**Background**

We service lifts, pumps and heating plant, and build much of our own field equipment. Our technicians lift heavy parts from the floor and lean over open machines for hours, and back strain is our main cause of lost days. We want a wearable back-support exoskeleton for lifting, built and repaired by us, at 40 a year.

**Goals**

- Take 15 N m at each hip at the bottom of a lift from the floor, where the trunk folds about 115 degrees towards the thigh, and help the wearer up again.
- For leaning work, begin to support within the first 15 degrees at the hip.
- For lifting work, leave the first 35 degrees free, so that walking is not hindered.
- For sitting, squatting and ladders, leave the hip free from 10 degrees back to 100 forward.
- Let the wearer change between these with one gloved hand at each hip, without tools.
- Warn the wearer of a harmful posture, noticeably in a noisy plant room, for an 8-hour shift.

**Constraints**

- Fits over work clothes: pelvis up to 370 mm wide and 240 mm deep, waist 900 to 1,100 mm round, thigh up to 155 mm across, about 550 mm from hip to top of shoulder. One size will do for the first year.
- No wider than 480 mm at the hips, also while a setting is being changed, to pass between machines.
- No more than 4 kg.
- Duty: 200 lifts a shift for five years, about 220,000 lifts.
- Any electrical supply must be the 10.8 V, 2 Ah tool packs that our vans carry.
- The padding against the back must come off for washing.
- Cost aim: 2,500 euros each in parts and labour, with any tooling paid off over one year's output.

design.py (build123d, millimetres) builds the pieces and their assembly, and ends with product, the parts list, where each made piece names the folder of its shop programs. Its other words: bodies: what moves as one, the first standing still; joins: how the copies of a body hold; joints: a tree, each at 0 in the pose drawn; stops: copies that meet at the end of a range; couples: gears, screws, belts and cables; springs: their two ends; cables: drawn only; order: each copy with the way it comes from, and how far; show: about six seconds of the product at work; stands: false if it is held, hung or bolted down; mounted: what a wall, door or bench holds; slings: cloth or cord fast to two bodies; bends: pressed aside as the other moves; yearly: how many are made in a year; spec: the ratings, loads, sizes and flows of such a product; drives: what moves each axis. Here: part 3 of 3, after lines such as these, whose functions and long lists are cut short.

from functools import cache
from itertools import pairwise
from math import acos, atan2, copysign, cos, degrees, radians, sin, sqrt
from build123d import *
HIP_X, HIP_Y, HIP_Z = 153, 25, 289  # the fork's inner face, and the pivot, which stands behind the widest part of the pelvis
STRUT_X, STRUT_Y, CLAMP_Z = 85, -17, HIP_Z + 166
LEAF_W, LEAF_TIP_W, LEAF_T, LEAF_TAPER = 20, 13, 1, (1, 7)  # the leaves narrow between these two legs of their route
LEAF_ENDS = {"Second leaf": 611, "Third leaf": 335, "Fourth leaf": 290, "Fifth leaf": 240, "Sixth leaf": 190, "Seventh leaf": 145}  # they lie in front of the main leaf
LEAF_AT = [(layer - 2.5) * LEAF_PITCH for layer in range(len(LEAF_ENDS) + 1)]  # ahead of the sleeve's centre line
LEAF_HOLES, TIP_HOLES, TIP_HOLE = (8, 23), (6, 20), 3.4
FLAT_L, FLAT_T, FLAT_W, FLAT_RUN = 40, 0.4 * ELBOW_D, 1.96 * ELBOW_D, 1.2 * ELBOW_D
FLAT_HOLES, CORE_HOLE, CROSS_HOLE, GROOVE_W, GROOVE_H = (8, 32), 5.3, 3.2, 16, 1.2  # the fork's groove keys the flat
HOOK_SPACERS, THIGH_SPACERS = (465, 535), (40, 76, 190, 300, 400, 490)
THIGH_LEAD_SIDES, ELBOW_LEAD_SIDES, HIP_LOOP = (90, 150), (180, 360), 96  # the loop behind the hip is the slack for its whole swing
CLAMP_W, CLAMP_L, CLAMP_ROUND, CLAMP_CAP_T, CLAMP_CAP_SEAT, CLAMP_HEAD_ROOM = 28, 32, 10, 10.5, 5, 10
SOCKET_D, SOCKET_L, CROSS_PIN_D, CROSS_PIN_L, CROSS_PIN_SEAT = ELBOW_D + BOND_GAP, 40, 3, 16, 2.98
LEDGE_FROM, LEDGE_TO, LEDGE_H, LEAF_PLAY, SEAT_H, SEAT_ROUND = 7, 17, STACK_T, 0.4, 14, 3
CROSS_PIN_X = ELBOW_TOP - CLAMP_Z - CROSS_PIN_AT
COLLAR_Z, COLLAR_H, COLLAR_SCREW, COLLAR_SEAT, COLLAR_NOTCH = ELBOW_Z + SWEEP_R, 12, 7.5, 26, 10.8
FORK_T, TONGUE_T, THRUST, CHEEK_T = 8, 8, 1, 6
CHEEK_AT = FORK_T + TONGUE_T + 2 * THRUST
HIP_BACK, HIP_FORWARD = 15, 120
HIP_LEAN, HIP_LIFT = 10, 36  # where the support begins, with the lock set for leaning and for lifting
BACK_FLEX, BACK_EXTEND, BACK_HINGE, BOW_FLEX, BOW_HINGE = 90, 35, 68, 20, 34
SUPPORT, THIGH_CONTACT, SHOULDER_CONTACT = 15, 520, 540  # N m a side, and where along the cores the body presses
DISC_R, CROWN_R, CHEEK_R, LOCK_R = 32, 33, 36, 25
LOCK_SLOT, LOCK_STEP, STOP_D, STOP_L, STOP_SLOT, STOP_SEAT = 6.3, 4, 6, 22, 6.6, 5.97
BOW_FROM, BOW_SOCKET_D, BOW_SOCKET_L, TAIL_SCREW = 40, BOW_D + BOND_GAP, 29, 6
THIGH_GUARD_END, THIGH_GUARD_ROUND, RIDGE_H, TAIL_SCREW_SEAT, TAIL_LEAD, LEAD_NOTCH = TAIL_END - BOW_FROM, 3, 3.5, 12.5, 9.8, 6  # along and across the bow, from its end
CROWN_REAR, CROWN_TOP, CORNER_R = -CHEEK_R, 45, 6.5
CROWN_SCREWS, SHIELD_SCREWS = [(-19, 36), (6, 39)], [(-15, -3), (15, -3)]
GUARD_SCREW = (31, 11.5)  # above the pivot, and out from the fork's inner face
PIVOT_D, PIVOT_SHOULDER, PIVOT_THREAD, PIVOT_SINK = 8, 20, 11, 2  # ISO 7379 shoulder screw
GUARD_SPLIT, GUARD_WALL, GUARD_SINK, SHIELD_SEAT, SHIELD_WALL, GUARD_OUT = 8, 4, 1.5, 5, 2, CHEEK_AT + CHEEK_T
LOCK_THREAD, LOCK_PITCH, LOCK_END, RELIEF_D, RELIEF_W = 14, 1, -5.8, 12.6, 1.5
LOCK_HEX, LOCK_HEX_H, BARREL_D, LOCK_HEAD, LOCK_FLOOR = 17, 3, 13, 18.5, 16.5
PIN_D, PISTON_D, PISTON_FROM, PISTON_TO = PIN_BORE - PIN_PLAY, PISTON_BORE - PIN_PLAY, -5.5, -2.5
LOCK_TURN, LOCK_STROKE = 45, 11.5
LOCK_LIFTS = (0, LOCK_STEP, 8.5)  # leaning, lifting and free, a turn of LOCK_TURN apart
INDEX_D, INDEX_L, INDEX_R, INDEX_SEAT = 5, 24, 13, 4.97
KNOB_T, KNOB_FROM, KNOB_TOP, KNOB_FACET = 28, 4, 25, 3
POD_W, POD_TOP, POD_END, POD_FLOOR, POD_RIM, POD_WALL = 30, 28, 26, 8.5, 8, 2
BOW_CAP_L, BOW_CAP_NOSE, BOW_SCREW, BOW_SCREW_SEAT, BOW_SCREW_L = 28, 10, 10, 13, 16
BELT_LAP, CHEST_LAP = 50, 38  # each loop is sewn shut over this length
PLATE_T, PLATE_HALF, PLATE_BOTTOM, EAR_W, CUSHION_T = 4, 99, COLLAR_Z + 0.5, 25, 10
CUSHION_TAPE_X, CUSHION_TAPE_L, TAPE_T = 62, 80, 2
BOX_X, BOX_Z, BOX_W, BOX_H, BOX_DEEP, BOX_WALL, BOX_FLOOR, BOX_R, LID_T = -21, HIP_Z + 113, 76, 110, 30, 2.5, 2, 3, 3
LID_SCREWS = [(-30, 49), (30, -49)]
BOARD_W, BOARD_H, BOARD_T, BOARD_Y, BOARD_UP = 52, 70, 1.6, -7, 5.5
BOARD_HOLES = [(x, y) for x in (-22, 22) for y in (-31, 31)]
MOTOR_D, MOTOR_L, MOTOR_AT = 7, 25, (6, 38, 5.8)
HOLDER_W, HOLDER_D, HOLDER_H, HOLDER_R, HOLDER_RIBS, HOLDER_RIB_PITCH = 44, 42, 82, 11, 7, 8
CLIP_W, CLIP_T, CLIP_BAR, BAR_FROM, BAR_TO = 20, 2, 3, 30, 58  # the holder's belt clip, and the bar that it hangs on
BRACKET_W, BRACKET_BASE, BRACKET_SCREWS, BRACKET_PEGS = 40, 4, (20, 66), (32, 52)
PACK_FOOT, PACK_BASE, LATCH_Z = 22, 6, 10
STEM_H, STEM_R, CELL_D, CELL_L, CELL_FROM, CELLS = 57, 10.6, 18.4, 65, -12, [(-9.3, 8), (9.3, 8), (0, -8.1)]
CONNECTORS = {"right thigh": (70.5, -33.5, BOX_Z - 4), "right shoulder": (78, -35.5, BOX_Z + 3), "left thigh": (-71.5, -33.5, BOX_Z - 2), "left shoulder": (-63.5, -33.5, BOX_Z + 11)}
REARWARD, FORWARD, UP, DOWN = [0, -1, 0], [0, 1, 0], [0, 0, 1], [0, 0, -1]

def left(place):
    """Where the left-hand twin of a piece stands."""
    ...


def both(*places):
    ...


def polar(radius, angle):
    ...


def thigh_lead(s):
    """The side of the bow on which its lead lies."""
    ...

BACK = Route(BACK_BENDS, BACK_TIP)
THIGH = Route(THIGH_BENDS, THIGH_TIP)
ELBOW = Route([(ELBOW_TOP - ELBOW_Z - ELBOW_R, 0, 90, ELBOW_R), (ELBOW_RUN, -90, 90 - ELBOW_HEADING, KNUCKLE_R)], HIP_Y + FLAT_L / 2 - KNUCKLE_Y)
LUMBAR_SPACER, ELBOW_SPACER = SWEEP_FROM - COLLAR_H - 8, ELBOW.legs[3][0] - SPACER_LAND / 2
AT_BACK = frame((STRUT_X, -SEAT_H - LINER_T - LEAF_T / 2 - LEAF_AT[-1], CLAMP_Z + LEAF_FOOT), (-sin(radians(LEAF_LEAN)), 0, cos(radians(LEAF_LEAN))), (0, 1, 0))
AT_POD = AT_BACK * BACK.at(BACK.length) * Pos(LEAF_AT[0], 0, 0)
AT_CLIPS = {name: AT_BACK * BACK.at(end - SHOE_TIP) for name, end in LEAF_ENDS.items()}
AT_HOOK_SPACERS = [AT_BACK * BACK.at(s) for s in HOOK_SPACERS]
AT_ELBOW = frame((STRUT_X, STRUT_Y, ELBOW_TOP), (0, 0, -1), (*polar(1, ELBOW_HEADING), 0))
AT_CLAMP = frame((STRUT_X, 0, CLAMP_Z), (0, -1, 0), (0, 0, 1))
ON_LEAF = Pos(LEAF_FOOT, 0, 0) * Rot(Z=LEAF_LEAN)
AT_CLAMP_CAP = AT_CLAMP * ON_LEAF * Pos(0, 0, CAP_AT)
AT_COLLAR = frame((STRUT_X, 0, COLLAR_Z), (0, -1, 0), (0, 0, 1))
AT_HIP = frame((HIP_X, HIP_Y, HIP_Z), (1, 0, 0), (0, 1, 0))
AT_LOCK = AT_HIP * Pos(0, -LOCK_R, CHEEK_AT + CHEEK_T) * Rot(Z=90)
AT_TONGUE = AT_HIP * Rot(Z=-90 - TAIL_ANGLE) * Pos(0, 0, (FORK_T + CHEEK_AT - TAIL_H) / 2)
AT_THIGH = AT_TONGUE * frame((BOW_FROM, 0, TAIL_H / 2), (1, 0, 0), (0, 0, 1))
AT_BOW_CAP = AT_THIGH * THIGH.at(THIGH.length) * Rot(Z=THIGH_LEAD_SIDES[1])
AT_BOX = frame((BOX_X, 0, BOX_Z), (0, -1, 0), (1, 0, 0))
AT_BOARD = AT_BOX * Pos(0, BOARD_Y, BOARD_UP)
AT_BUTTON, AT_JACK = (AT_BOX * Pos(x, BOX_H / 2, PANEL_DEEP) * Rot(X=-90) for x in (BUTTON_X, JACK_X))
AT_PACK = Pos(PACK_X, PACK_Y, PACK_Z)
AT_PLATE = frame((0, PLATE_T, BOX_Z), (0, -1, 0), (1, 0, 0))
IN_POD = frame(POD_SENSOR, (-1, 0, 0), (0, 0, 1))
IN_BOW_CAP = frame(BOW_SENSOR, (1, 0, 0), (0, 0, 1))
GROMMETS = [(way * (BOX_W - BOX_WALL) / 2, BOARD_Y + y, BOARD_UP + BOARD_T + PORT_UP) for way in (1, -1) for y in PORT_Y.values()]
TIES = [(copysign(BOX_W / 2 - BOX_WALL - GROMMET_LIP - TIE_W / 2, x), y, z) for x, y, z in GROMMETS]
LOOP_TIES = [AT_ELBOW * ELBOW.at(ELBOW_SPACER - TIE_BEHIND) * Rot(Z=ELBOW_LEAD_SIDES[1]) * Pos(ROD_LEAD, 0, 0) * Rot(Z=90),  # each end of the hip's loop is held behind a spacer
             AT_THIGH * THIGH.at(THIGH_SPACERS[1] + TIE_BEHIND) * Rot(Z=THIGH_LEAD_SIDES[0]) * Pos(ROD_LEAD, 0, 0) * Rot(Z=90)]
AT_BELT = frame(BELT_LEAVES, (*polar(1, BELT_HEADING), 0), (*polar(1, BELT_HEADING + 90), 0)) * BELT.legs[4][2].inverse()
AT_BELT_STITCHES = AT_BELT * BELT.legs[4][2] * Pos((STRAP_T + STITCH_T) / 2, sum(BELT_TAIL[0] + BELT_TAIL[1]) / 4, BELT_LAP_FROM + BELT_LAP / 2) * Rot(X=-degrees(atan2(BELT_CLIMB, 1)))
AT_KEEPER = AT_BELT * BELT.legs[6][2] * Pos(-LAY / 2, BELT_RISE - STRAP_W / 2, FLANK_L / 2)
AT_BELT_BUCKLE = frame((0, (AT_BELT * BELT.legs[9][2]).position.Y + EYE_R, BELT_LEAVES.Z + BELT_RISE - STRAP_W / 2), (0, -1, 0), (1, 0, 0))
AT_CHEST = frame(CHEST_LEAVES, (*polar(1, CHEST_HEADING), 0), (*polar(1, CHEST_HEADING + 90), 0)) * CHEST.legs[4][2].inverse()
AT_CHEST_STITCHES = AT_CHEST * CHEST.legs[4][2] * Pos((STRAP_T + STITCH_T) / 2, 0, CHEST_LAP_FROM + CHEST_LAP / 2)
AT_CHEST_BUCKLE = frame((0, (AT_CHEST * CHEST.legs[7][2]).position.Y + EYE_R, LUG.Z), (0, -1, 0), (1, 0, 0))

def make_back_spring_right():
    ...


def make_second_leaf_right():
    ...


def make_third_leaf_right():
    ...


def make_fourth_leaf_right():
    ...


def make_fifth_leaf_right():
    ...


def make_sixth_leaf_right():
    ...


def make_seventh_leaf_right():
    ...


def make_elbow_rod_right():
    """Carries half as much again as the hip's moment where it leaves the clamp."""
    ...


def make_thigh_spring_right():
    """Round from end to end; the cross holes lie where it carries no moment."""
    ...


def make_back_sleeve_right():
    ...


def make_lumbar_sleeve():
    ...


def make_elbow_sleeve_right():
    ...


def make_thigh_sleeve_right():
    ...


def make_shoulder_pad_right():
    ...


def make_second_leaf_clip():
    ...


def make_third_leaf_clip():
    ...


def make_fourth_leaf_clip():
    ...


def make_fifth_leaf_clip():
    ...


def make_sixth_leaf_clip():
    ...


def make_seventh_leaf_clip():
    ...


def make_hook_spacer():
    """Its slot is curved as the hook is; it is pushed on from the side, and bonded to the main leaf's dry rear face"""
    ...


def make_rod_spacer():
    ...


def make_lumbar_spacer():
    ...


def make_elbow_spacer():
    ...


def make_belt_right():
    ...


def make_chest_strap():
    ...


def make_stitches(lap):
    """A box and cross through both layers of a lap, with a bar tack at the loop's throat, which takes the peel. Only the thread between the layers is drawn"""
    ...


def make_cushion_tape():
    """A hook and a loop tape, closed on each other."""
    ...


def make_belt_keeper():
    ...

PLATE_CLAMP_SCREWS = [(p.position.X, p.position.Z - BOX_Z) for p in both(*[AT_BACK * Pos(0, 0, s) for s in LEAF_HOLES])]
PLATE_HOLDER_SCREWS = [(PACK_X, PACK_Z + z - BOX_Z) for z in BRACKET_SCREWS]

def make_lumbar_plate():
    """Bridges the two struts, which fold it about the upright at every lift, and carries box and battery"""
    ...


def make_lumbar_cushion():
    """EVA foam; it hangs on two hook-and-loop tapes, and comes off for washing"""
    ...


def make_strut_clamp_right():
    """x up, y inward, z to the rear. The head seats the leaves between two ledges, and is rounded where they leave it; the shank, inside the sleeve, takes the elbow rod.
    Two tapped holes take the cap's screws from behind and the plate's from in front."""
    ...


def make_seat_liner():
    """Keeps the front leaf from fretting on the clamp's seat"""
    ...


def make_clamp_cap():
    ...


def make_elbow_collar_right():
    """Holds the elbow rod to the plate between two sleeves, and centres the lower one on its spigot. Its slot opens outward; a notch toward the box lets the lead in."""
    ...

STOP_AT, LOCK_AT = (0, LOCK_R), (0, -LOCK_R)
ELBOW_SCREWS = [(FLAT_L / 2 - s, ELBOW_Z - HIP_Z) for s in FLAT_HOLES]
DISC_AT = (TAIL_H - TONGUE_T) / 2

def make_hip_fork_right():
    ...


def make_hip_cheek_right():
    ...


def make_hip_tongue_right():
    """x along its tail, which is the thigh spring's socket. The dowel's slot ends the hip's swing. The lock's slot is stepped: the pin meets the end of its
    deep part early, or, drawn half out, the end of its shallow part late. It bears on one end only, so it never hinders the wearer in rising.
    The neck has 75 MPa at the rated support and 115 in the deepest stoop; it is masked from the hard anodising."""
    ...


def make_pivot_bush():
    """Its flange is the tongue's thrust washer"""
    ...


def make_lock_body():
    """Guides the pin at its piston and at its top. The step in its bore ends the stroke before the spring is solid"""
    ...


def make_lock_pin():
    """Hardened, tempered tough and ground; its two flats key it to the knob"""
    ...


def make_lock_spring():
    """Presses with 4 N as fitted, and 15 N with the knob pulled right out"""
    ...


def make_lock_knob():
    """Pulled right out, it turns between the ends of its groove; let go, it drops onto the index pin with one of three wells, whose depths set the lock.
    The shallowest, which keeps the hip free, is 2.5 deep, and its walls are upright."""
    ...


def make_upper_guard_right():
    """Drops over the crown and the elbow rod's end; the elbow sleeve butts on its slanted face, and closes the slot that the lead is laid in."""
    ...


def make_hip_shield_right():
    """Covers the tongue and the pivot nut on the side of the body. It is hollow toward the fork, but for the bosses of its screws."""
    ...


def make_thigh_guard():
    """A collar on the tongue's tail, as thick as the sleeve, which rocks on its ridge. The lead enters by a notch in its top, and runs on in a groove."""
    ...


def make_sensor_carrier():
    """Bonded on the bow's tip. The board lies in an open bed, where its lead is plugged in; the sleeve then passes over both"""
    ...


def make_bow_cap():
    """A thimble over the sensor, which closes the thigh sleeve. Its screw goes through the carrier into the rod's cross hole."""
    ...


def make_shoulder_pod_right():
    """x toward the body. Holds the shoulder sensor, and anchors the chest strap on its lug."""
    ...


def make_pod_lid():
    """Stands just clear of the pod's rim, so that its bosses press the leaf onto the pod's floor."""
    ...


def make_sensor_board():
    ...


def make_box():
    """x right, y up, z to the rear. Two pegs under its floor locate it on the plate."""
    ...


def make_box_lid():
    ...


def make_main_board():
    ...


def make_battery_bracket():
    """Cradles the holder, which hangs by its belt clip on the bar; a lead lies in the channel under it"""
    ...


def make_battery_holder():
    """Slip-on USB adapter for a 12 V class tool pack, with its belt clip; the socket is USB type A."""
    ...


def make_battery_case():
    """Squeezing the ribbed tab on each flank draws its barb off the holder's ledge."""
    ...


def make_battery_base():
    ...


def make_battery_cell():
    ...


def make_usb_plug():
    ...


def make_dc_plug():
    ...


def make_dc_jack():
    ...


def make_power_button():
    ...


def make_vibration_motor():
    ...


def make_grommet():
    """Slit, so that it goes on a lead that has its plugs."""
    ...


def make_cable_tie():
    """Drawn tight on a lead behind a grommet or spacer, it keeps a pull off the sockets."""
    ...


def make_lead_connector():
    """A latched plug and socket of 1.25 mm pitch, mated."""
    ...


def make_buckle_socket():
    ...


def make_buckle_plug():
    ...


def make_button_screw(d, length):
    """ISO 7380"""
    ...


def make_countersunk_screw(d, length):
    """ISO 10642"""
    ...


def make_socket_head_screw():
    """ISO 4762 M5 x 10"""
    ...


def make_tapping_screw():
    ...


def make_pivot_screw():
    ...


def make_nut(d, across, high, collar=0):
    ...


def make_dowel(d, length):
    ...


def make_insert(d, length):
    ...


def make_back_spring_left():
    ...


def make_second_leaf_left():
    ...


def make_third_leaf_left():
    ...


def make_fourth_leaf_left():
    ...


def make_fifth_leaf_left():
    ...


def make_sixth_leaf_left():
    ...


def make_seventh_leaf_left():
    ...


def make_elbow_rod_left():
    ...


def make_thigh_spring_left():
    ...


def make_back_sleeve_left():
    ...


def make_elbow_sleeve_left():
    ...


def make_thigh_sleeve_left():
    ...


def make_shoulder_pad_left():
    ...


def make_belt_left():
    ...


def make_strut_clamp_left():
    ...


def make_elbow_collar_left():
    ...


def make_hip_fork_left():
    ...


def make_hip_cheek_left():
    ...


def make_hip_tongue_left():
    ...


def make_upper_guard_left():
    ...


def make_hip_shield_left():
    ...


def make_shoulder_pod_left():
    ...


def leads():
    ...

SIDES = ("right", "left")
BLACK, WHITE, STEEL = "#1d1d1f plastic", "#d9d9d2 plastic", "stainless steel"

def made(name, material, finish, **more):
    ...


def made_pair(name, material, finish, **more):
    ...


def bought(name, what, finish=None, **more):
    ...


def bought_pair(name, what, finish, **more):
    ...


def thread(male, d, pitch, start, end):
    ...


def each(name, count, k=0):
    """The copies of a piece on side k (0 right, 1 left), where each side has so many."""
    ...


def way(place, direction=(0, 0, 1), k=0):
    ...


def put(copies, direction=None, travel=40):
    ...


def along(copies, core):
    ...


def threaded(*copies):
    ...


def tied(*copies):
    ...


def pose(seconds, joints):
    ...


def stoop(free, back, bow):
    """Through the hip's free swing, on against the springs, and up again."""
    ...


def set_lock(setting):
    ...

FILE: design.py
def one_side(k):
    """Bodies, joins, joints and steps of assembly for one side."""
    side, out, inward, rear = SIDES[k], [1 - 2 * k, 0, 0], [2 * k - 1, 0, 0], [0, -1, 0]
    own, one = lambda name: f"{name} {side}-1", lambda name: f"{name}-{k + 1}"
    point = lambda place: [round(c, 3) for c in both(place)[k].position]
    bushes, leaves, ties = each("Pivot bush", 2, k), [own(name) for name in LEAF_ENDS], each("Loop tie", 2, k)
    clips, hook_spacers, rod_spacers = [one(f"{name} clip") for name in LEAF_ENDS], each("Hook spacer", len(HOOK_SPACERS), k), each("Rod spacer", len(THIGH_SPACERS), k)
    pod_board, cap_board = f"Sensor board-{k + 1}", f"Sensor board-{k + 3}"
    shoulders = [own("Back spring"), own("Back sleeve"), own("Shoulder pad"), own("Shoulder pod"), one("Pod lid"), pod_board, one("Chest strap"), one("Chest stitching"),
                 *hook_spacers, *each("Pod insert", 2, k), *each("Pod screw", 2, k)]
    bodies = {f"{side} back": shoulders + ([] if k else ["Buckle plug-2", "Buckle socket-2"]),
              **{f"{side} {name.lower()}": [own(name), clip] for name, clip in zip(LEAF_ENDS, clips)},
              f"{side} hip": [own("Hip tongue"), *bushes, one("Thigh guard"), one("Tail screw")],
              f"{side} bow": [own("Thigh spring"), own("Thigh sleeve"), *rod_spacers, ties[1], one("Sensor carrier"), cap_board, one("Bow cap"), one("Cap screw")],
              f"{side} lock": [one("Lock pin"), one("Lock knob"), one("Knob screw")]}
    joins = [*[[b, own("Hip tongue"), "press"] for b in bushes], [one("Stop dowel"), own("Hip fork"), "press"], [one("Cross pin"), own("Strut clamp"), "press"],
             [one("Index pin"), own("Hip cheek"), "press"], [own("Shoulder pad"), own("Back sleeve"), "press"],
             [own("Elbow rod"), own("Strut clamp"), "glue"], [own("Thigh spring"), own("Hip tongue"), "glue"],  # retaining compound takes up the sockets' play
             *[[n, own("Shoulder pod"), "press"] for n in each("Pod insert", 2, k)],  # knurled, and melted in
             [pod_board, own("Shoulder pod"), "glue"], [cap_board, one("Sensor carrier"), "glue"],  # by their backs; their sockets stay open
             *[[clip, leaf, "snap"] for clip, leaf in zip(clips, leaves)],
             *[[s, own("Back spring"), "glue"] for s in hook_spacers], *[[s, own("Thigh spring"), "glue"] for s in (*rod_spacers, one("Sensor carrier"))],  # toughened epoxy, cured before the sleeves go on
             *[[s, own("Elbow rod"), "glue"] for s in (one("Elbow spacer"), one("Lumbar spacer"))],
             [one("Belt stitching"), own("Belt"), "sew"], [one("Belt keeper"), own("Belt"), "sew"], [one("Chest stitching"), one("Chest strap"), "sew"],
             [own("Belt"), one("Lumbar sleeve"), "sew"], [one("Chest strap"), own("Shoulder pod"), "sew"],  # each by an eye that is sewn shut, and fits tight round it
             [one("Chest strap"), ("Buckle plug-2", "Buckle socket-2")[k], "tie"],  # wound round the ladder lock's bar, as the belt is
             [one("Cushion tape"), "Lumbar plate-1", "glue"], [one("Cushion tape"), "Lumbar cushion-1", "glue"]]  # by the tapes' adhesive backs
    bends = [[own("Thigh sleeve"), one("Thigh guard")]]  # the sleeve's end stays put, and the rest bends with its spring
    flexing = {f"{side} back": own("Back spring"), **{f"{side} {name.lower()}": own(name) for name in LEAF_ENDS}}
    joints = [*[{"name": name, "type": "hinge", "on": "frame", "moves": name, "at": point(AT_BACK * BACK.at(BACK_HINGE) * Pos((LEAF_AT[0] + LEAF_AT[-1]) / 2, 0, 0)), "axis": [-1, 0, 0],
                 "range": [-BACK_EXTEND, BACK_FLEX], "flexes": leaf} for name, leaf in flexing.items()],
              {"name": f"{side} lock", "type": "turn-slide", "on": "frame", "moves": f"{side} lock", "at": point(AT_LOCK), "axis": out,
               "range": {"slide": [0, LOCK_STROKE], "turn": [0, 2 * LOCK_TURN]}, "after": {f"{side} lock.slide": LOCK_STROKE}},
              {"name": f"{side} hip", "type": "hinge", "on": "frame", "moves": f"{side} hip", "at": point(AT_HIP * Pos(0, 0, CHEEK_AT - THRUST - TONGUE_T / 2)), "axis": [1, 0, 0],
               "range": [-HIP_BACK, HIP_FORWARD], "after": {f"{side} lock.slide": LOCK_LIFTS[-1]},
               "holds_by": "posed"},  # the wearer's thigh holds it, and off the wearer it falls back; engaged, the lock pin ends its swing at HIP_LEAN or HIP_LIFT
              {"name": f"{side} bow", "type": "hinge", "on": f"{side} hip", "moves": f"{side} bow", "at": point(AT_THIGH * THIGH.at(BOW_HINGE)), "axis": [1, 0, 0],
               "range": [0, BOW_FLEX], "flexes": own("Thigh spring")}]
    couples = [{"follows": name, "drive": drive, "ratio": 1, "between": [flexing[name], flexing[drive]]} for drive, name in pairwise(flexing)]  # each leaf is bent by the one behind it
    stops = [*[{"joint": f"{side} hip", "at": at, "between": [own("Hip tongue"), one("Stop dowel")]} for at in (-HIP_BACK, HIP_FORWARD)],
             *[{"joint": f"{side} lock.turn", "at": at, "between": [one("Lock knob"), one("Index pin")]} for at in (0, 2 * LOCK_TURN)],
             {"joint": f"{side} lock.slide", "at": 0, "between": [one("Lock knob"), one("Lock body")]}, {"joint": f"{side} lock.slide", "at": LOCK_STROKE, "between": [one("Lock pin"), one("Lock body")]}]
    springs = [{"copy": one("Lock spring"), "from": [f"{side} lock", point(AT_LOCK * Pos(0, 0, PISTON_TO))], "to": ["frame", point(AT_LOCK * Pos(0, 0, LOCK_FLOOR))]}]
    thigh, shoulder = point(AT_THIGH * THIGH.at(THIGH_CONTACT)), point(AT_BACK * BACK.at(SHOULDER_CONTACT))
    on_thigh = 1000 * SUPPORT / (HIP_Z - thigh[2])
    on_shoulder = on_thigh * (BOX_Z - thigh[2]) / (shoulder[2] - BOX_Z)  # the two balance about the lumbar cushion
    loads = [{"joint": f"{side} hip", "newton_metres": SUPPORT},
             *[{"on": own(name), "newtons": round(force), "way": [0, 1, 0], "at": at} for name, force, at in (("Thigh spring", on_thigh, thigh), ("Back spring", on_shoulder, shoulder))]]
    nested = [(-0.995, 0.097, -0.025)] + [FORWARD] * (len(leaves) - 1)  # the way from which each leaf nests in the one before
    groups = [
        # the knob goes on at the bench, while the pin's nose can be held
        {"group": f"{side} cheek", "steps": [put(own("Hip cheek")), put(one("Lock body"), out), put(one("Index pin"), out), put(one("Pivot screw"), out), put(one("Lock spring"), inward),
                                             put(one("Lock pin"), inward), put(one("Lock knob"), out), put(one("Knob screw"), out)]},
        {"group": f"{side} tongue", "steps": [put(own("Hip tongue")), put(bushes[0], inward), put(bushes[1], out)]},
        {"group": f"{side} hip", "steps": [put(own("Hip fork")), put(one("Stop dowel"), out), put(f"@{side} tongue", out), put(f"@{side} cheek", out),
                                           put(each("Crown screw", 2, k), out), put(one("Pivot nut"), inward), put(own("Hip shield"), inward), put(each("Shield screw", 2, k), inward)]},
        {"group": f"{side} belt", "steps": [put(own("Belt")), threaded(one("Belt stitching"), one("Belt keeper"))]},
        # spacers and lumbar sleeve go on before the clamp, and the sleeve is slid down while the cross pin goes in; the belt's eye, sewn flat, comes up over the rod's free end
        {"group": f"{side} elbow", "steps": [put(own("Elbow rod")), along([one("Elbow spacer"), one("Lumbar spacer")], own("Elbow rod")), put(one("Lumbar sleeve"), UP, 100), put(own("Strut clamp"), UP, 50),
                                             put(one("Cross pin"), rear) | {"aside": {one("Lumbar sleeve"): [0, 0, -COLLAR_H]}}, threaded(f"@{side} belt"),
                                             put(own("Elbow collar"), inward), tied(ties[0]), threaded(own("Elbow sleeve"))]},
        {"group": f"{side} pod", "steps": [put(own("Shoulder pod")), put(each("Pod insert", 2, k), way(AT_POD, (-1, 0, 0), k)), threaded(one("Chest strap")), threaded(one("Chest stitching")),
                                           put(pod_board, way(AT_POD, (-1, 0, 0), k))]},
        {"group": f"{side} strut", "steps": [put(own("Back spring")), *[put(leaf, way(Location(), d, k), 120) for leaf, d in zip(leaves, nested)],
                                             *[put(copy, way(place, (0, 1 - 2 * k, 0), k), 25) for copy, place in zip(clips + hook_spacers, [*AT_CLIPS.values(), *AT_HOOK_SPACERS])],
                                             threaded(own("Back sleeve")), along(own("Shoulder pad"), own("Back sleeve")),
                                             put(f"@{side} pod", way(AT_POD, k=k)), put(one("Pod lid"), way(AT_POD, (-1, 0, 0), k), 20), put(each("Pod screw", 2, k), way(AT_POD, (-1, 0, 0), k), 20)]},
        {"group": f"{side} bow", "steps": [put(own("Thigh spring")), along(rod_spacers, own("Thigh spring")), put(one("Sensor carrier"), way(AT_BOW_CAP, k=k)), put(cap_board, way(AT_BOW_CAP, (1, 0, 0), k))]}]
    steps = [put(f"@{side} elbow", rear), put(each("Plate screw", 2, k), FORWARD), put(one("Collar screw"), rear),
             put(one("Seat liner"), rear), put(f"@{side} strut", way(AT_BACK, k=k)), put(one("Clamp cap"), rear), put(each("Clamp screw", 2, k), rear),
             put(f"@{side} hip", out), put(each("Elbow screw", 2, k), inward, 20), put(own("Upper guard"), UP, 60), put(one("Guard screw"), rear, 20),
             put(one("Thigh guard"), way(AT_THIGH, k=k)), put(f"@{side} bow", way(AT_THIGH, k=k)), put(one("Tail screw"), out, 25),
             tied(ties[1]), threaded(own("Thigh sleeve")),  # the lead is plugged in before it is tied
             put(one("Bow cap"), way(AT_BOW_CAP, k=k)), put(one("Cap screw"), way(AT_BOW_CAP, (-1, 0, 0), k), 25)]
    return dict(bends=bends, bodies=bodies, joins=joins, joints=joints, couples=couples, stops=stops, springs=springs, loads=loads, groups=groups, steps=steps)


RIGHT, LEFT = one_side(0), one_side(1)
sum_of = lambda key: RIGHT[key] + LEFT[key]
CONDUIT = "very flexible corrugated conduit size 23, least static radius 35"
THREAD = "bonded polyester sewing thread, tex 90"
PACK = "tool battery pack 10.8 V 2 Ah, three 18650 lithium cells with protection board and thermistor"

product = {
    "name": "Back-support lifting exoskeleton",
    "yearly": 40,
    "pieces": {
        **made_pair("Back spring", "spring steel", "blackened steel"),
        **made_pair("Second leaf", "spring steel", "blackened steel"),
        **made_pair("Third leaf", "spring steel", "blackened steel"),
        **made_pair("Fourth leaf", "spring steel", "blackened steel"),
        **made_pair("Fifth leaf", "spring steel", "blackened steel"),
        **made_pair("Sixth leaf", "spring steel", "blackened steel"),
        **made_pair("Seventh leaf", "spring steel", "blackened steel"),
        **made_pair("Elbow rod", "spring steel", "blackened steel"),
        **made_pair("Thigh spring", "spring steel", "blackened steel"),
        **bought_pair("Back sleeve", f"{CONDUIT}, 582 long", BLACK, material="PA6", grams=44, flexible=True),
        **bought("Lumbar sleeve", f"{CONDUIT}, 80 long", BLACK, material="PA6", grams=6, flexible=True),
        **bought_pair("Elbow sleeve", "highly flexible polyurethane corrugated conduit size 29, least static radius 45, 85 long", BLACK, material="TPU", grams=11, flexible=True),
        **bought_pair("Thigh sleeve", f"{CONDUIT}, 523 long", BLACK, material="PA6", grams=40, flexible=True),
        **bought_pair("Shoulder pad", "closed-cell foam tube 28 x 11, 290 long", "#2a2a2a rubber", material="foam", grams=22),
        **made("Second leaf clip", "PA12", BLACK),
        **made("Third leaf clip", "PA12", BLACK),
        **made("Fourth leaf clip", "PA12", BLACK),
        **made("Fifth leaf clip", "PA12", BLACK),
        **made("Sixth leaf clip", "PA12", BLACK),
        **made("Seventh leaf clip", "PA12", BLACK),
        **made("Hook spacer", "PA12", BLACK),
        **made("Rod spacer", "PA12", BLACK),
        **made("Lumbar spacer", "PA12", BLACK),
        **made("Elbow spacer", "PA12", BLACK),
        **made("Lumbar plate", "aluminium 6061-T6", "black paint"),
        **made("Lumbar cushion", "foam", "black rubber"),
        **made_pair("Strut clamp", "aluminium 7075-T6", "black paint"),
        **made("Seat liner", "acetal (POM)", BLACK),
        **made("Clamp cap", "aluminium 7075-T6", "black paint"),
        **made_pair("Elbow collar", "PA12", BLACK),
        **made_pair("Hip fork", "aluminium 7075-T6", "aluminium"),
        **made("Hip cheek right", "aluminium 7075-T6", "aluminium", threads=[thread(False, LOCK_THREAD, LOCK_PITCH, (0, -LOCK_R, 0), (0, -LOCK_R, CHEEK_T))]),
        **made("Hip cheek left", "aluminium 7075-T6", "aluminium", threads=[thread(False, LOCK_THREAD, LOCK_PITCH, (0, LOCK_R, 0), (0, LOCK_R, CHEEK_T))]),
        **made_pair("Hip tongue", "aluminium 7075-T6", "aluminium"),
        **made("Pivot bush", "acetal (POM)", WHITE),
        **made("Lock body", "stainless steel 303", STEEL, threads=[thread(True, LOCK_THREAD, LOCK_PITCH, (0, 0, LOCK_END), (0, 0, -RELIEF_W))]),
        **made("Lock pin", "stainless steel 420", STEEL),
        **made("Lock spring", "stainless steel 304", STEEL),
        **made("Lock knob", "PA12", WHITE),
        **made_pair("Upper guard", "PA12", "#b9b9b9 plastic"),
        **made_pair("Hip shield", "PA12", WHITE),
        **made("Thigh guard", "PA12", BLACK),
        **made("Sensor carrier", "PA12", BLACK),
        **made("Bow cap", "PA12", BLACK),
        **made_pair("Shoulder pod", "PA12", BLACK),
        **made("Pod lid", "PA12", BLACK),
        **made_pair("Belt", "fabric", "black fabric"),
        **made("Chest strap", "fabric", "black fabric"),
        **made("Box", "PA12", BLACK),
        **made("Box lid", "PA12", BLACK),
        **made("Battery bracket", "PA12", BLACK),
        **made("Main board", "FR4", "green"),
        **made("Sensor board", "FR4", "green"),
        **bought("Battery holder", "USB adapter for 12 V tool packs, 5 V 2.1 A, with fuse, 9 V cut-off and belt clip", BLACK, material="ABS", grams=68),
        **bought("Battery case", PACK, BLACK, material="ABS", grams=30),
        **bought("Battery base", PACK, "#d8281e plastic", material="ABS", grams=13),
        **bought("Battery cell", PACK, "#2e9c8c plastic", grams=44),
        **bought("USB plug", "USB type A plug of a power lead, 5 V 2 A", BLACK, material="PVC", grams=7),
        **bought("DC plug", "barrel plug 5.5 x 2.1 of a power lead, 5 V 2 A", BLACK, material="PVC", grams=5),
        **bought("DC jack", "JACK 5.5x2.1"),
        **bought("Jack nut", "ISO4035 M8x1"),
        **bought("Power button", "latching push-button switch 12 mm, 24 V 2 A, with blue LED", "#3f9be0 plastic", grams=6, threads=[thread(True, 12, 0.75, (0, 0, 0), (0, 0, -12))]),
        **bought("Button nut", "ISO4035 M12x0.75"),
        **bought("Vibration motor", "encapsulated vibration motor 7 x 25, 3 V 0.15 W", "steel", grams=3),
        **bought("Grommet", "slit rubber grommet 2.5 x 8.5 x 2.5", "black rubber", material="rubber", grams=0.4),
        **bought("Cable tie", "cable tie 2.5 x 100, cut off", BLACK, material="PA6", grams=0.1),
        **bought("Loop tie", "cable tie 2.5 x 100, cut off", BLACK, material="PA6", grams=0.1),
        **bought("Belt stitching", THREAD, "black fabric", material="fabric", grams=0.1),
        **bought("Chest stitching", THREAD, "black fabric", material="fabric", grams=0.1),
        **bought("Cushion tape", "self-adhesive hook-and-loop tape 25 x 80", "black fabric", material="fabric", grams=1.5),
        **bought("Belt keeper", "elastic webbing keeper 25", "black fabric", material="fabric", grams=0.5),
        **bought("Lead connector", "in-line plug and socket, 4 poles, 1.25 mm pitch, 1 A", "white plastic", material="PA6", grams=0.5),
        **bought("Buckle socket", "side-release buckle 25 mm, adjustable at both ends", BLACK, material="acetal (POM)", grams=6),
        **bought("Buckle plug", "side-release buckle 25 mm, adjustable at both ends", BLACK, material="acetal (POM)", grams=5),
        **bought("Pivot screw", "shoulder screw ISO 7379 8 x 20, M6", "steel", material="alloy steel 42CrMo4", grams=15,
                 threads=[thread(True, 6, 1, (0, 0, -PIVOT_SHOULDER), (0, 0, -PIVOT_SHOULDER - PIVOT_THREAD))]),
        **bought("Pivot nut", "ISO7040 M6"),
        **bought("Stop dowel", "ISO2338 6x22"),
        **bought("Index pin", "ISO2338 5x24"),
        **bought("Cross pin", "ISO2338 3x16"),
        # The lock bodies and every screw into metal are set with medium threadlocker
        **bought("Clamp screw", "ISO7380 M5x20", STEEL),
        **bought("Plate screw", "ISO7380 M5x10", STEEL),
        **bought("Collar screw", "ISO7380 M3x30", STEEL),
        **bought("Elbow screw", "ISO4762 M5x10", "zinc steel"),  # class 10.9, at 7 N m: the pair grips twice the rated support
        **bought("Tail screw", "ISO7380 M3x20", STEEL),
        **bought("Crown screw", "ISO7380 M4x16", STEEL),
        **bought("Shield screw", "ISO7380 M3x12", STEEL),
        **bought("Guard screw", "ISO7380 M3x8", STEEL),
        **bought("Knob screw", "ISO10642 M3x10", STEEL),
        **bought("Board screw", "ISO7380 M3x12", STEEL),
        **bought("Lid screw", "ISO10642 M3x8", STEEL),
        **bought("Pod screw", "ISO10642 M3x16", STEEL),
        **bought("Holder screw", "ISO7380 M3x8", STEEL),
        **bought("Cap screw", "TAPPING 2.9x16", STEEL),
        **bought("Pod insert", "INSERT M3x4"),
        **bought("Lid insert", "INSERT M3x6"),
    },
    "bodies": {"frame": [], **RIGHT["bodies"], **LEFT["bodies"]},
    "joins": sum_of("joins") + [
        ["Vibration motor-1", "Box-1", "glue"], ["Battery holder-1", "Battery bracket-1", "snap"], ["Battery case-1", "Battery holder-1", "snap"],
        ["Battery base-1", "Battery case-1", "weld"], *[[cell, "Battery case-1", "glue"] for cell in each("Battery cell", 3)],  # the pack is bought closed, however its maker joins it
        *[[plug, socket, "snap"] for plug, socket in zip(each("Buckle plug", 2), each("Buckle socket", 2))],
        ["USB plug-1", "Battery holder-1", "press"], ["DC plug-1", "DC jack-1", "press"],  # held by their sockets' contact springs, and pulled by hand
        *[[n, "Box-1", "press"] for n in each("Lid insert", 2) + each("Grommet", 4)]],  # the inserts are melted in, the grommets buttoned in
    "joints": sum_of("joints"),
    "couples": sum_of("couples"),
    "slings": [["Chest strap-2", "left back", "right back"]],
    "bends": sum_of("bends"),
    "drives": [],  # passive: the wearer moves every axis
    "stops": sum_of("stops"),
    "springs": sum_of("springs"),
    # Rails: 10.8 V 2 Ah from the pack into its holder; 5 V 2.1 A from the holder's USB socket, by the power lead and the jack to J1,
    #   through fuse F1 (1 A) and the button on J2; 3.3 V 0.8 A from U1. The mean draw of 0.1 A at 5 V lasts well over a shift.
    # Loads: the vibration motor (50 mA) on J3, switched by Q1; the button's lamp on J2; the controller U2.
    # Sensors: the back's is U3 on the main board; thighs (J4, J6) and shoulders (J5, J7) each have a four-core lead, with an in-line connector, to the bus switch U4.
    # There is no drive and so no stop button: the power button ends the warnings, and the hip locks end the support.
    "cables": leads(),
    "order": [  # the leads come with their plugs on; each is laid in its notches and slots before the sleeve, guard or grommet that closes them
        *sum_of("groups"),
        {"group": "box", "steps": [put("Box-1"), put(each("Lid insert", 2), REARWARD),
                                   put("Vibration motor-1", REARWARD), put(["Power button-1", "DC jack-1"], UP), put(["Button nut-1", "Jack nut-1"], DOWN, 20)]},
        # the pack's group is its maker's work
        {"group": "pack", "steps": [put("Battery case-1"), *[put(cell, DOWN, 80) for cell in each("Battery cell", 3)], put("Battery base-1", DOWN)]},
        *[{"group": f"buckle {n}", "steps": [put(f"Buckle socket-{n}"), put(f"Buckle plug-{n}", [1, 0, 0], 25)]} for n in (1, 2)],
        put("Lumbar plate-1"), *sum_of("steps"),
        put("@box", REARWARD), put("Main board-1", REARWARD), put(each("Board screw", 4), REARWARD),
        put(each("Grommet", 2), [1, 0, 0], 10), put(each("Grommet", 2, 1), [-1, 0, 0], 8), tied(*each("Cable tie", 4)),
        put("Box lid-1", REARWARD), put(each("Lid screw", 2), REARWARD),
        put("Battery bracket-1", REARWARD), put(each("Holder screw", 2), REARWARD), {"put": ["Battery holder-1"], "path": [[0, 0, BAR_TO - BAR_FROM + 6], [0, -40, 0]]},
        put(each("Cushion tape", 2), FORWARD), put("Lumbar cushion-1", FORWARD),
        put(each("Lead connector", 4), REARWARD),
        along("@buckle 1", "Belt right-1"), along("@buckle 2", "Chest strap-1"),  # the free ends are threaded through the ladder locks
        put("@pack", DOWN, 70), put(["USB plug-1", "DC plug-1"], UP, 20)],
    "show": [*stoop(HIP_LEAN, 38, 4), *set_lock(1), *stoop(HIP_LIFT, 70, 9), *set_lock(2), pose(0.6, {"hip": 90}), pose(0.5, {"hip": 0}), *set_lock(0)],
    "stands": False, "mounted": ["Lumbar cushion-1"],  # it is worn: shoulder hooks and belt hold it against the wearer's back
    "spec": {"size": [390, None, 870], "grams": 2850, "volts": 5, "run_hours": 8, "loads": sum_of("loads")},
}

if __name__ == "__main__":
    flip, face_in, face_rear = Rot(X=180), Rot(Y=-90), Rot(X=90)
    disc = AT_TONGUE * Pos(0, 0, DISC_AT)
    copies = lambda piece, places: [place * piece for place in places]

    assembly = Compound(children=[
        AT_PLATE * make_lumbar_plate(),  # Lumbar plate-1
        AT_PLATE * Pos(0, 0, -TAPE_T - CUSHION_T) * make_lumbar_cushion(),  # Lumbar cushion-1
        *copies(make_cushion_tape(), both(Pos(CUSHION_TAPE_X, PLATE_T + TAPE_T / 2, BOX_Z) * Rot(Z=90))),  # Cushion tape
        *copies(make_button_screw(5, 10), [AT_PLATE * Pos(p) * flip for p in PLATE_CLAMP_SCREWS]),  # Plate screw
        AT_CLAMP * make_strut_clamp_right(),  # Strut clamp right-1
        left(AT_CLAMP) * make_strut_clamp_left(),  # Strut clamp left-1
        *copies(make_seat_liner(), both(AT_CLAMP * ON_LEAF * Pos(0, 0, SEAT_H))),  # Seat liner
        *copies(make_clamp_cap(), both(AT_CLAMP_CAP)),  # Clamp cap
        *copies(make_button_screw(5, 20), both(*[AT_CLAMP_CAP * Pos(s, 0, CLAMP_CAP_SEAT) for s in LEAF_HOLES])),  # Clamp screw
        *copies(make_dowel(CROSS_PIN_D, CROSS_PIN_L), both(AT_CLAMP * Pos(CROSS_PIN_X, 0, -STRUT_Y - CROSS_PIN_L / 2))),  # Cross pin
        AT_BACK * make_back_spring_right(),  # Back spring right-1
        left(AT_BACK) * make_back_spring_left(),  # Back spring left-1
        AT_BACK * make_second_leaf_right(),  # Second leaf right-1
        left(AT_BACK) * make_second_leaf_left(),  # Second leaf left-1
        AT_BACK * make_third_leaf_right(),  # Third leaf right-1
        left(AT_BACK) * make_third_leaf_left(),  # Third leaf left-1
        AT_BACK * make_fourth_leaf_right(),  # Fourth leaf right-1
        left(AT_BACK) * make_fourth_leaf_left(),  # Fourth leaf left-1
        AT_BACK * make_fifth_leaf_right(),  # Fifth leaf right-1
        left(AT_BACK) * make_fifth_leaf_left(),  # Fifth leaf left-1
        AT_BACK * make_sixth_leaf_right(),  # Sixth leaf right-1
        left(AT_BACK) * make_sixth_leaf_left(),  # Sixth leaf left-1
        AT_BACK * make_seventh_leaf_right(),  # Seventh leaf right-1
        left(AT_BACK) * make_seventh_leaf_left(),  # Seventh leaf left-1
        AT_BACK * make_back_sleeve_right(),  # Back sleeve right-1
        left(AT_BACK) * make_back_sleeve_left(),  # Back sleeve left-1
        AT_BACK * make_shoulder_pad_right(),  # Shoulder pad right-1
        left(AT_BACK) * make_shoulder_pad_left(),  # Shoulder pad left-1
        *copies(make_second_leaf_clip(), both(AT_CLIPS["Second leaf"])),  # Second leaf clip
        *copies(make_third_leaf_clip(), both(AT_CLIPS["Third leaf"])),  # Third leaf clip
        *copies(make_fourth_leaf_clip(), both(AT_CLIPS["Fourth leaf"])),  # Fourth leaf clip
        *copies(make_fifth_leaf_clip(), both(AT_CLIPS["Fifth leaf"])),  # Fifth leaf clip
        *copies(make_sixth_leaf_clip(), both(AT_CLIPS["Sixth leaf"])),  # Sixth leaf clip
        *copies(make_seventh_leaf_clip(), both(AT_CLIPS["Seventh leaf"])),  # Seventh leaf clip
        *copies(make_hook_spacer(), both(*AT_HOOK_SPACERS)),  # Hook spacer
        AT_POD * make_shoulder_pod_right(),  # Shoulder pod right-1
        left(AT_POD) * make_shoulder_pod_left(),  # Shoulder pod left-1
        *copies(make_pod_lid(), both(AT_POD * Pos(-POD_RIM, 0, 0))),  # Pod lid
        *copies(make_insert(3, 4), both(*[AT_POD * Pos(LEAF_T / 2, 0, -s) * face_in for s in TIP_HOLES])),  # Pod insert
        *copies(make_countersunk_screw(3, 16), both(*[AT_POD * Pos(-POD_RIM - POD_WALL, 0, -s) * face_in for s in TIP_HOLES])),  # Pod screw
        *copies(make_sensor_board(), both(AT_POD * IN_POD) + both(AT_BOW_CAP * IN_BOW_CAP)),  # Sensor board
        AT_CHEST * (chest := make_chest_strap()),  # Chest strap-1
        left(AT_CHEST) * chest,  # Chest strap-2
        AT_BELT * make_belt_right(),  # Belt right-1
        left(AT_BELT) * make_belt_left(),  # Belt left-1
        *copies(make_stitches(BELT_LAP), both(AT_BELT_STITCHES)),  # Belt stitching
        *copies(make_stitches(CHEST_LAP), both(AT_CHEST_STITCHES)),  # Chest stitching
        *copies(make_belt_keeper(), both(AT_KEEPER)),  # Belt keeper
        *copies(make_buckle_socket(), [AT_BELT_BUCKLE, AT_CHEST_BUCKLE]),  # Buckle socket
        *copies(make_buckle_plug(), [AT_BELT_BUCKLE, AT_CHEST_BUCKLE]),  # Buckle plug
        AT_ELBOW * make_elbow_rod_right(),  # Elbow rod right-1
        left(AT_ELBOW) * make_elbow_rod_left(),  # Elbow rod left-1
        *copies(make_lumbar_sleeve(), both(AT_ELBOW)),  # Lumbar sleeve
        AT_ELBOW * make_elbow_sleeve_right(),  # Elbow sleeve right-1
        left(AT_ELBOW) * make_elbow_sleeve_left(),  # Elbow sleeve left-1
        *copies(make_lumbar_spacer(), both(AT_ELBOW * ELBOW.at(LUMBAR_SPACER))),  # Lumbar spacer
        *copies(make_elbow_spacer(), both(AT_ELBOW * ELBOW.at(ELBOW_SPACER) * Rot(Z=ELBOW_LEAD_SIDES[1]))),  # Elbow spacer
        AT_COLLAR * make_elbow_collar_right(),  # Elbow collar right-1
        left(AT_COLLAR) * make_elbow_collar_left(),  # Elbow collar left-1
        *copies(make_button_screw(3, 30), both(AT_COLLAR * Pos(COLLAR_H / 2, COLLAR_SCREW, COLLAR_SEAT))),  # Collar screw
        AT_HIP * make_hip_fork_right(),  # Hip fork right-1
        left(AT_HIP) * make_hip_fork_left(),  # Hip fork left-1
        AT_HIP * Pos(0, 0, CHEEK_AT) * make_hip_cheek_right(),  # Hip cheek right-1
        left(AT_HIP) * Pos(0, 0, CHEEK_AT) * make_hip_cheek_left(),  # Hip cheek left-1
        AT_TONGUE * make_hip_tongue_right(),  # Hip tongue right-1
        left(AT_TONGUE) * make_hip_tongue_left(),  # Hip tongue left-1
        *copies(make_pivot_bush(), both(disc, disc * Pos(0, 0, TONGUE_T) * flip)),  # Pivot bush
        *copies(make_pivot_screw(), both(AT_HIP * Pos(0, 0, CHEEK_AT + CHEEK_T - PIVOT_SINK))),  # Pivot screw
        *copies(make_nut(6, 10, 5.2, 1.8), both(AT_HIP * flip * Rot(Z=90))),  # Pivot nut
        *copies(make_dowel(STOP_D, STOP_L), both(AT_HIP * Pos(*STOP_AT, GUARD_OUT - STOP_L))),  # Stop dowel
        *copies(make_button_screw(4, 16), both(*[AT_HIP * Pos(*p, CHEEK_AT + CHEEK_T) for p in CROWN_SCREWS])),  # Crown screw
        *copies(make_socket_head_screw(), both(*[AT_HIP * Pos(*p, GROOVE_H - FLAT_T) * flip for p in ELBOW_SCREWS])),  # Elbow screw
        *copies(make_lock_body(), both(AT_LOCK)),  # Lock body
        *copies(make_lock_pin(), both(AT_LOCK)),  # Lock pin
        *copies(make_lock_knob(), both(AT_LOCK)),  # Lock knob
        *copies(make_countersunk_screw(3, 10), both(AT_LOCK * Pos(0, 0, KNOB_TOP))),  # Knob screw
        *copies(make_lock_spring(), both(AT_LOCK * Pos(0, 0, PISTON_TO))),  # Lock spring
        *copies(make_dowel(INDEX_D, INDEX_L), [place * Pos(*polar(INDEX_R, LOCK_TURN), -CHEEK_T) for place in both(AT_LOCK)]),  # Index pin
        AT_HIP * make_upper_guard_right(),  # Upper guard right-1
        left(AT_HIP) * make_upper_guard_left(),  # Upper guard left-1
        *copies(make_button_screw(3, 8), both(AT_HIP * Pos(CROWN_REAR - GUARD_WALL + GUARD_SINK, *GUARD_SCREW) * face_in)),  # Guard screw
        AT_HIP * make_hip_shield_right(),  # Hip shield right-1
        left(AT_HIP) * make_hip_shield_left(),  # Hip shield left-1
        *copies(make_button_screw(3, 12), both(*[AT_HIP * Pos(*p, -SHIELD_SEAT) * flip for p in SHIELD_SCREWS])),  # Shield screw
        *copies(make_thigh_guard(), both(AT_THIGH)),  # Thigh guard
        AT_THIGH * make_thigh_spring_right(),  # Thigh spring right-1
        left(AT_THIGH) * make_thigh_spring_left(),  # Thigh spring left-1
        *copies(make_button_screw(3, 20), both(AT_THIGH * Pos(TAIL_SCREW_SEAT, 0, TAIL_SCREW) * Rot(Y=90))),  # Tail screw
        AT_THIGH * make_thigh_sleeve_right(),  # Thigh sleeve right-1
        left(AT_THIGH) * make_thigh_sleeve_left(),  # Thigh sleeve left-1
        *copies(make_rod_spacer(), both(*[AT_THIGH * THIGH.at(s) * Rot(Z=thigh_lead(s)) for s in THIGH_SPACERS])),  # Rod spacer
        *copies(make_cable_tie(), both(*LOOP_TIES)),  # Loop tie
        *copies(make_sensor_carrier(), both(AT_BOW_CAP)),  # Sensor carrier
        *copies(make_bow_cap(), both(AT_BOW_CAP)),  # Bow cap
        *copies(make_tapping_screw(), both(AT_BOW_CAP * Pos(-BOW_SCREW_SEAT, 0, -BOW_SCREW) * face_in)),  # Cap screw
        AT_BOX * make_box(),  # Box-1
        AT_BOX * Pos(0, 0, BOX_DEEP) * make_box_lid(),  # Box lid-1
        *copies(make_insert(3, 6), [AT_BOX * Pos(*p, BOX_DEEP) for p in LID_SCREWS]),  # Lid insert
        *copies(make_countersunk_screw(3, 8), [AT_BOX * Pos(*p, BOX_DEEP + LID_T) for p in LID_SCREWS]),  # Lid screw
        AT_BOARD * make_main_board(),  # Main board-1
        *copies(make_button_screw(3, 12), [AT_BOARD * Pos(*p, BOARD_T) for p in BOARD_HOLES]),  # Board screw
        AT_BOX * Pos(MOTOR_AT) * face_in * make_vibration_motor(),  # Vibration motor-1
        *copies(make_grommet(), [AT_BOX * Pos(p) * face_in for p in GROMMETS]),  # Grommet
        *copies(make_cable_tie(), [AT_BOX * Pos(p) * face_in for p in TIES]),  # Cable tie
        AT_BUTTON * make_power_button(),  # Power button-1
        AT_BUTTON * Pos(0, 0, -BOX_WALL) * flip * make_nut(12, 18, 6),  # Button nut-1
        AT_JACK * make_dc_jack(),  # DC jack-1
        AT_JACK * Pos(0, 0, -BOX_WALL) * flip * make_nut(8, 13, 4),  # Jack nut-1
        AT_JACK * make_dc_plug(),  # DC plug-1
        *copies(make_lead_connector(), [Pos(p) for p in CONNECTORS.values()]),  # Lead connector
        AT_PACK * make_battery_bracket(),  # Battery bracket-1
        AT_PACK * make_battery_holder(),  # Battery holder-1
        *copies(make_button_screw(3, 8), [AT_PLATE * Pos(*p, PLATE_T + BRACKET_BASE) for p in PLATE_HOLDER_SCREWS]),  # Holder screw
        AT_PACK * make_battery_case(),  # Battery case-1
        AT_PACK * Pos(0, 0, -PACK_FOOT) * make_battery_base(),  # Battery base-1
        *copies(make_battery_cell(), [AT_PACK * Pos(*p, CELL_FROM) for p in CELLS]),  # Battery cell
        AT_PACK * Pos(0, 0, HOLDER_H) * make_usb_plug(),  # USB plug-1
    ])
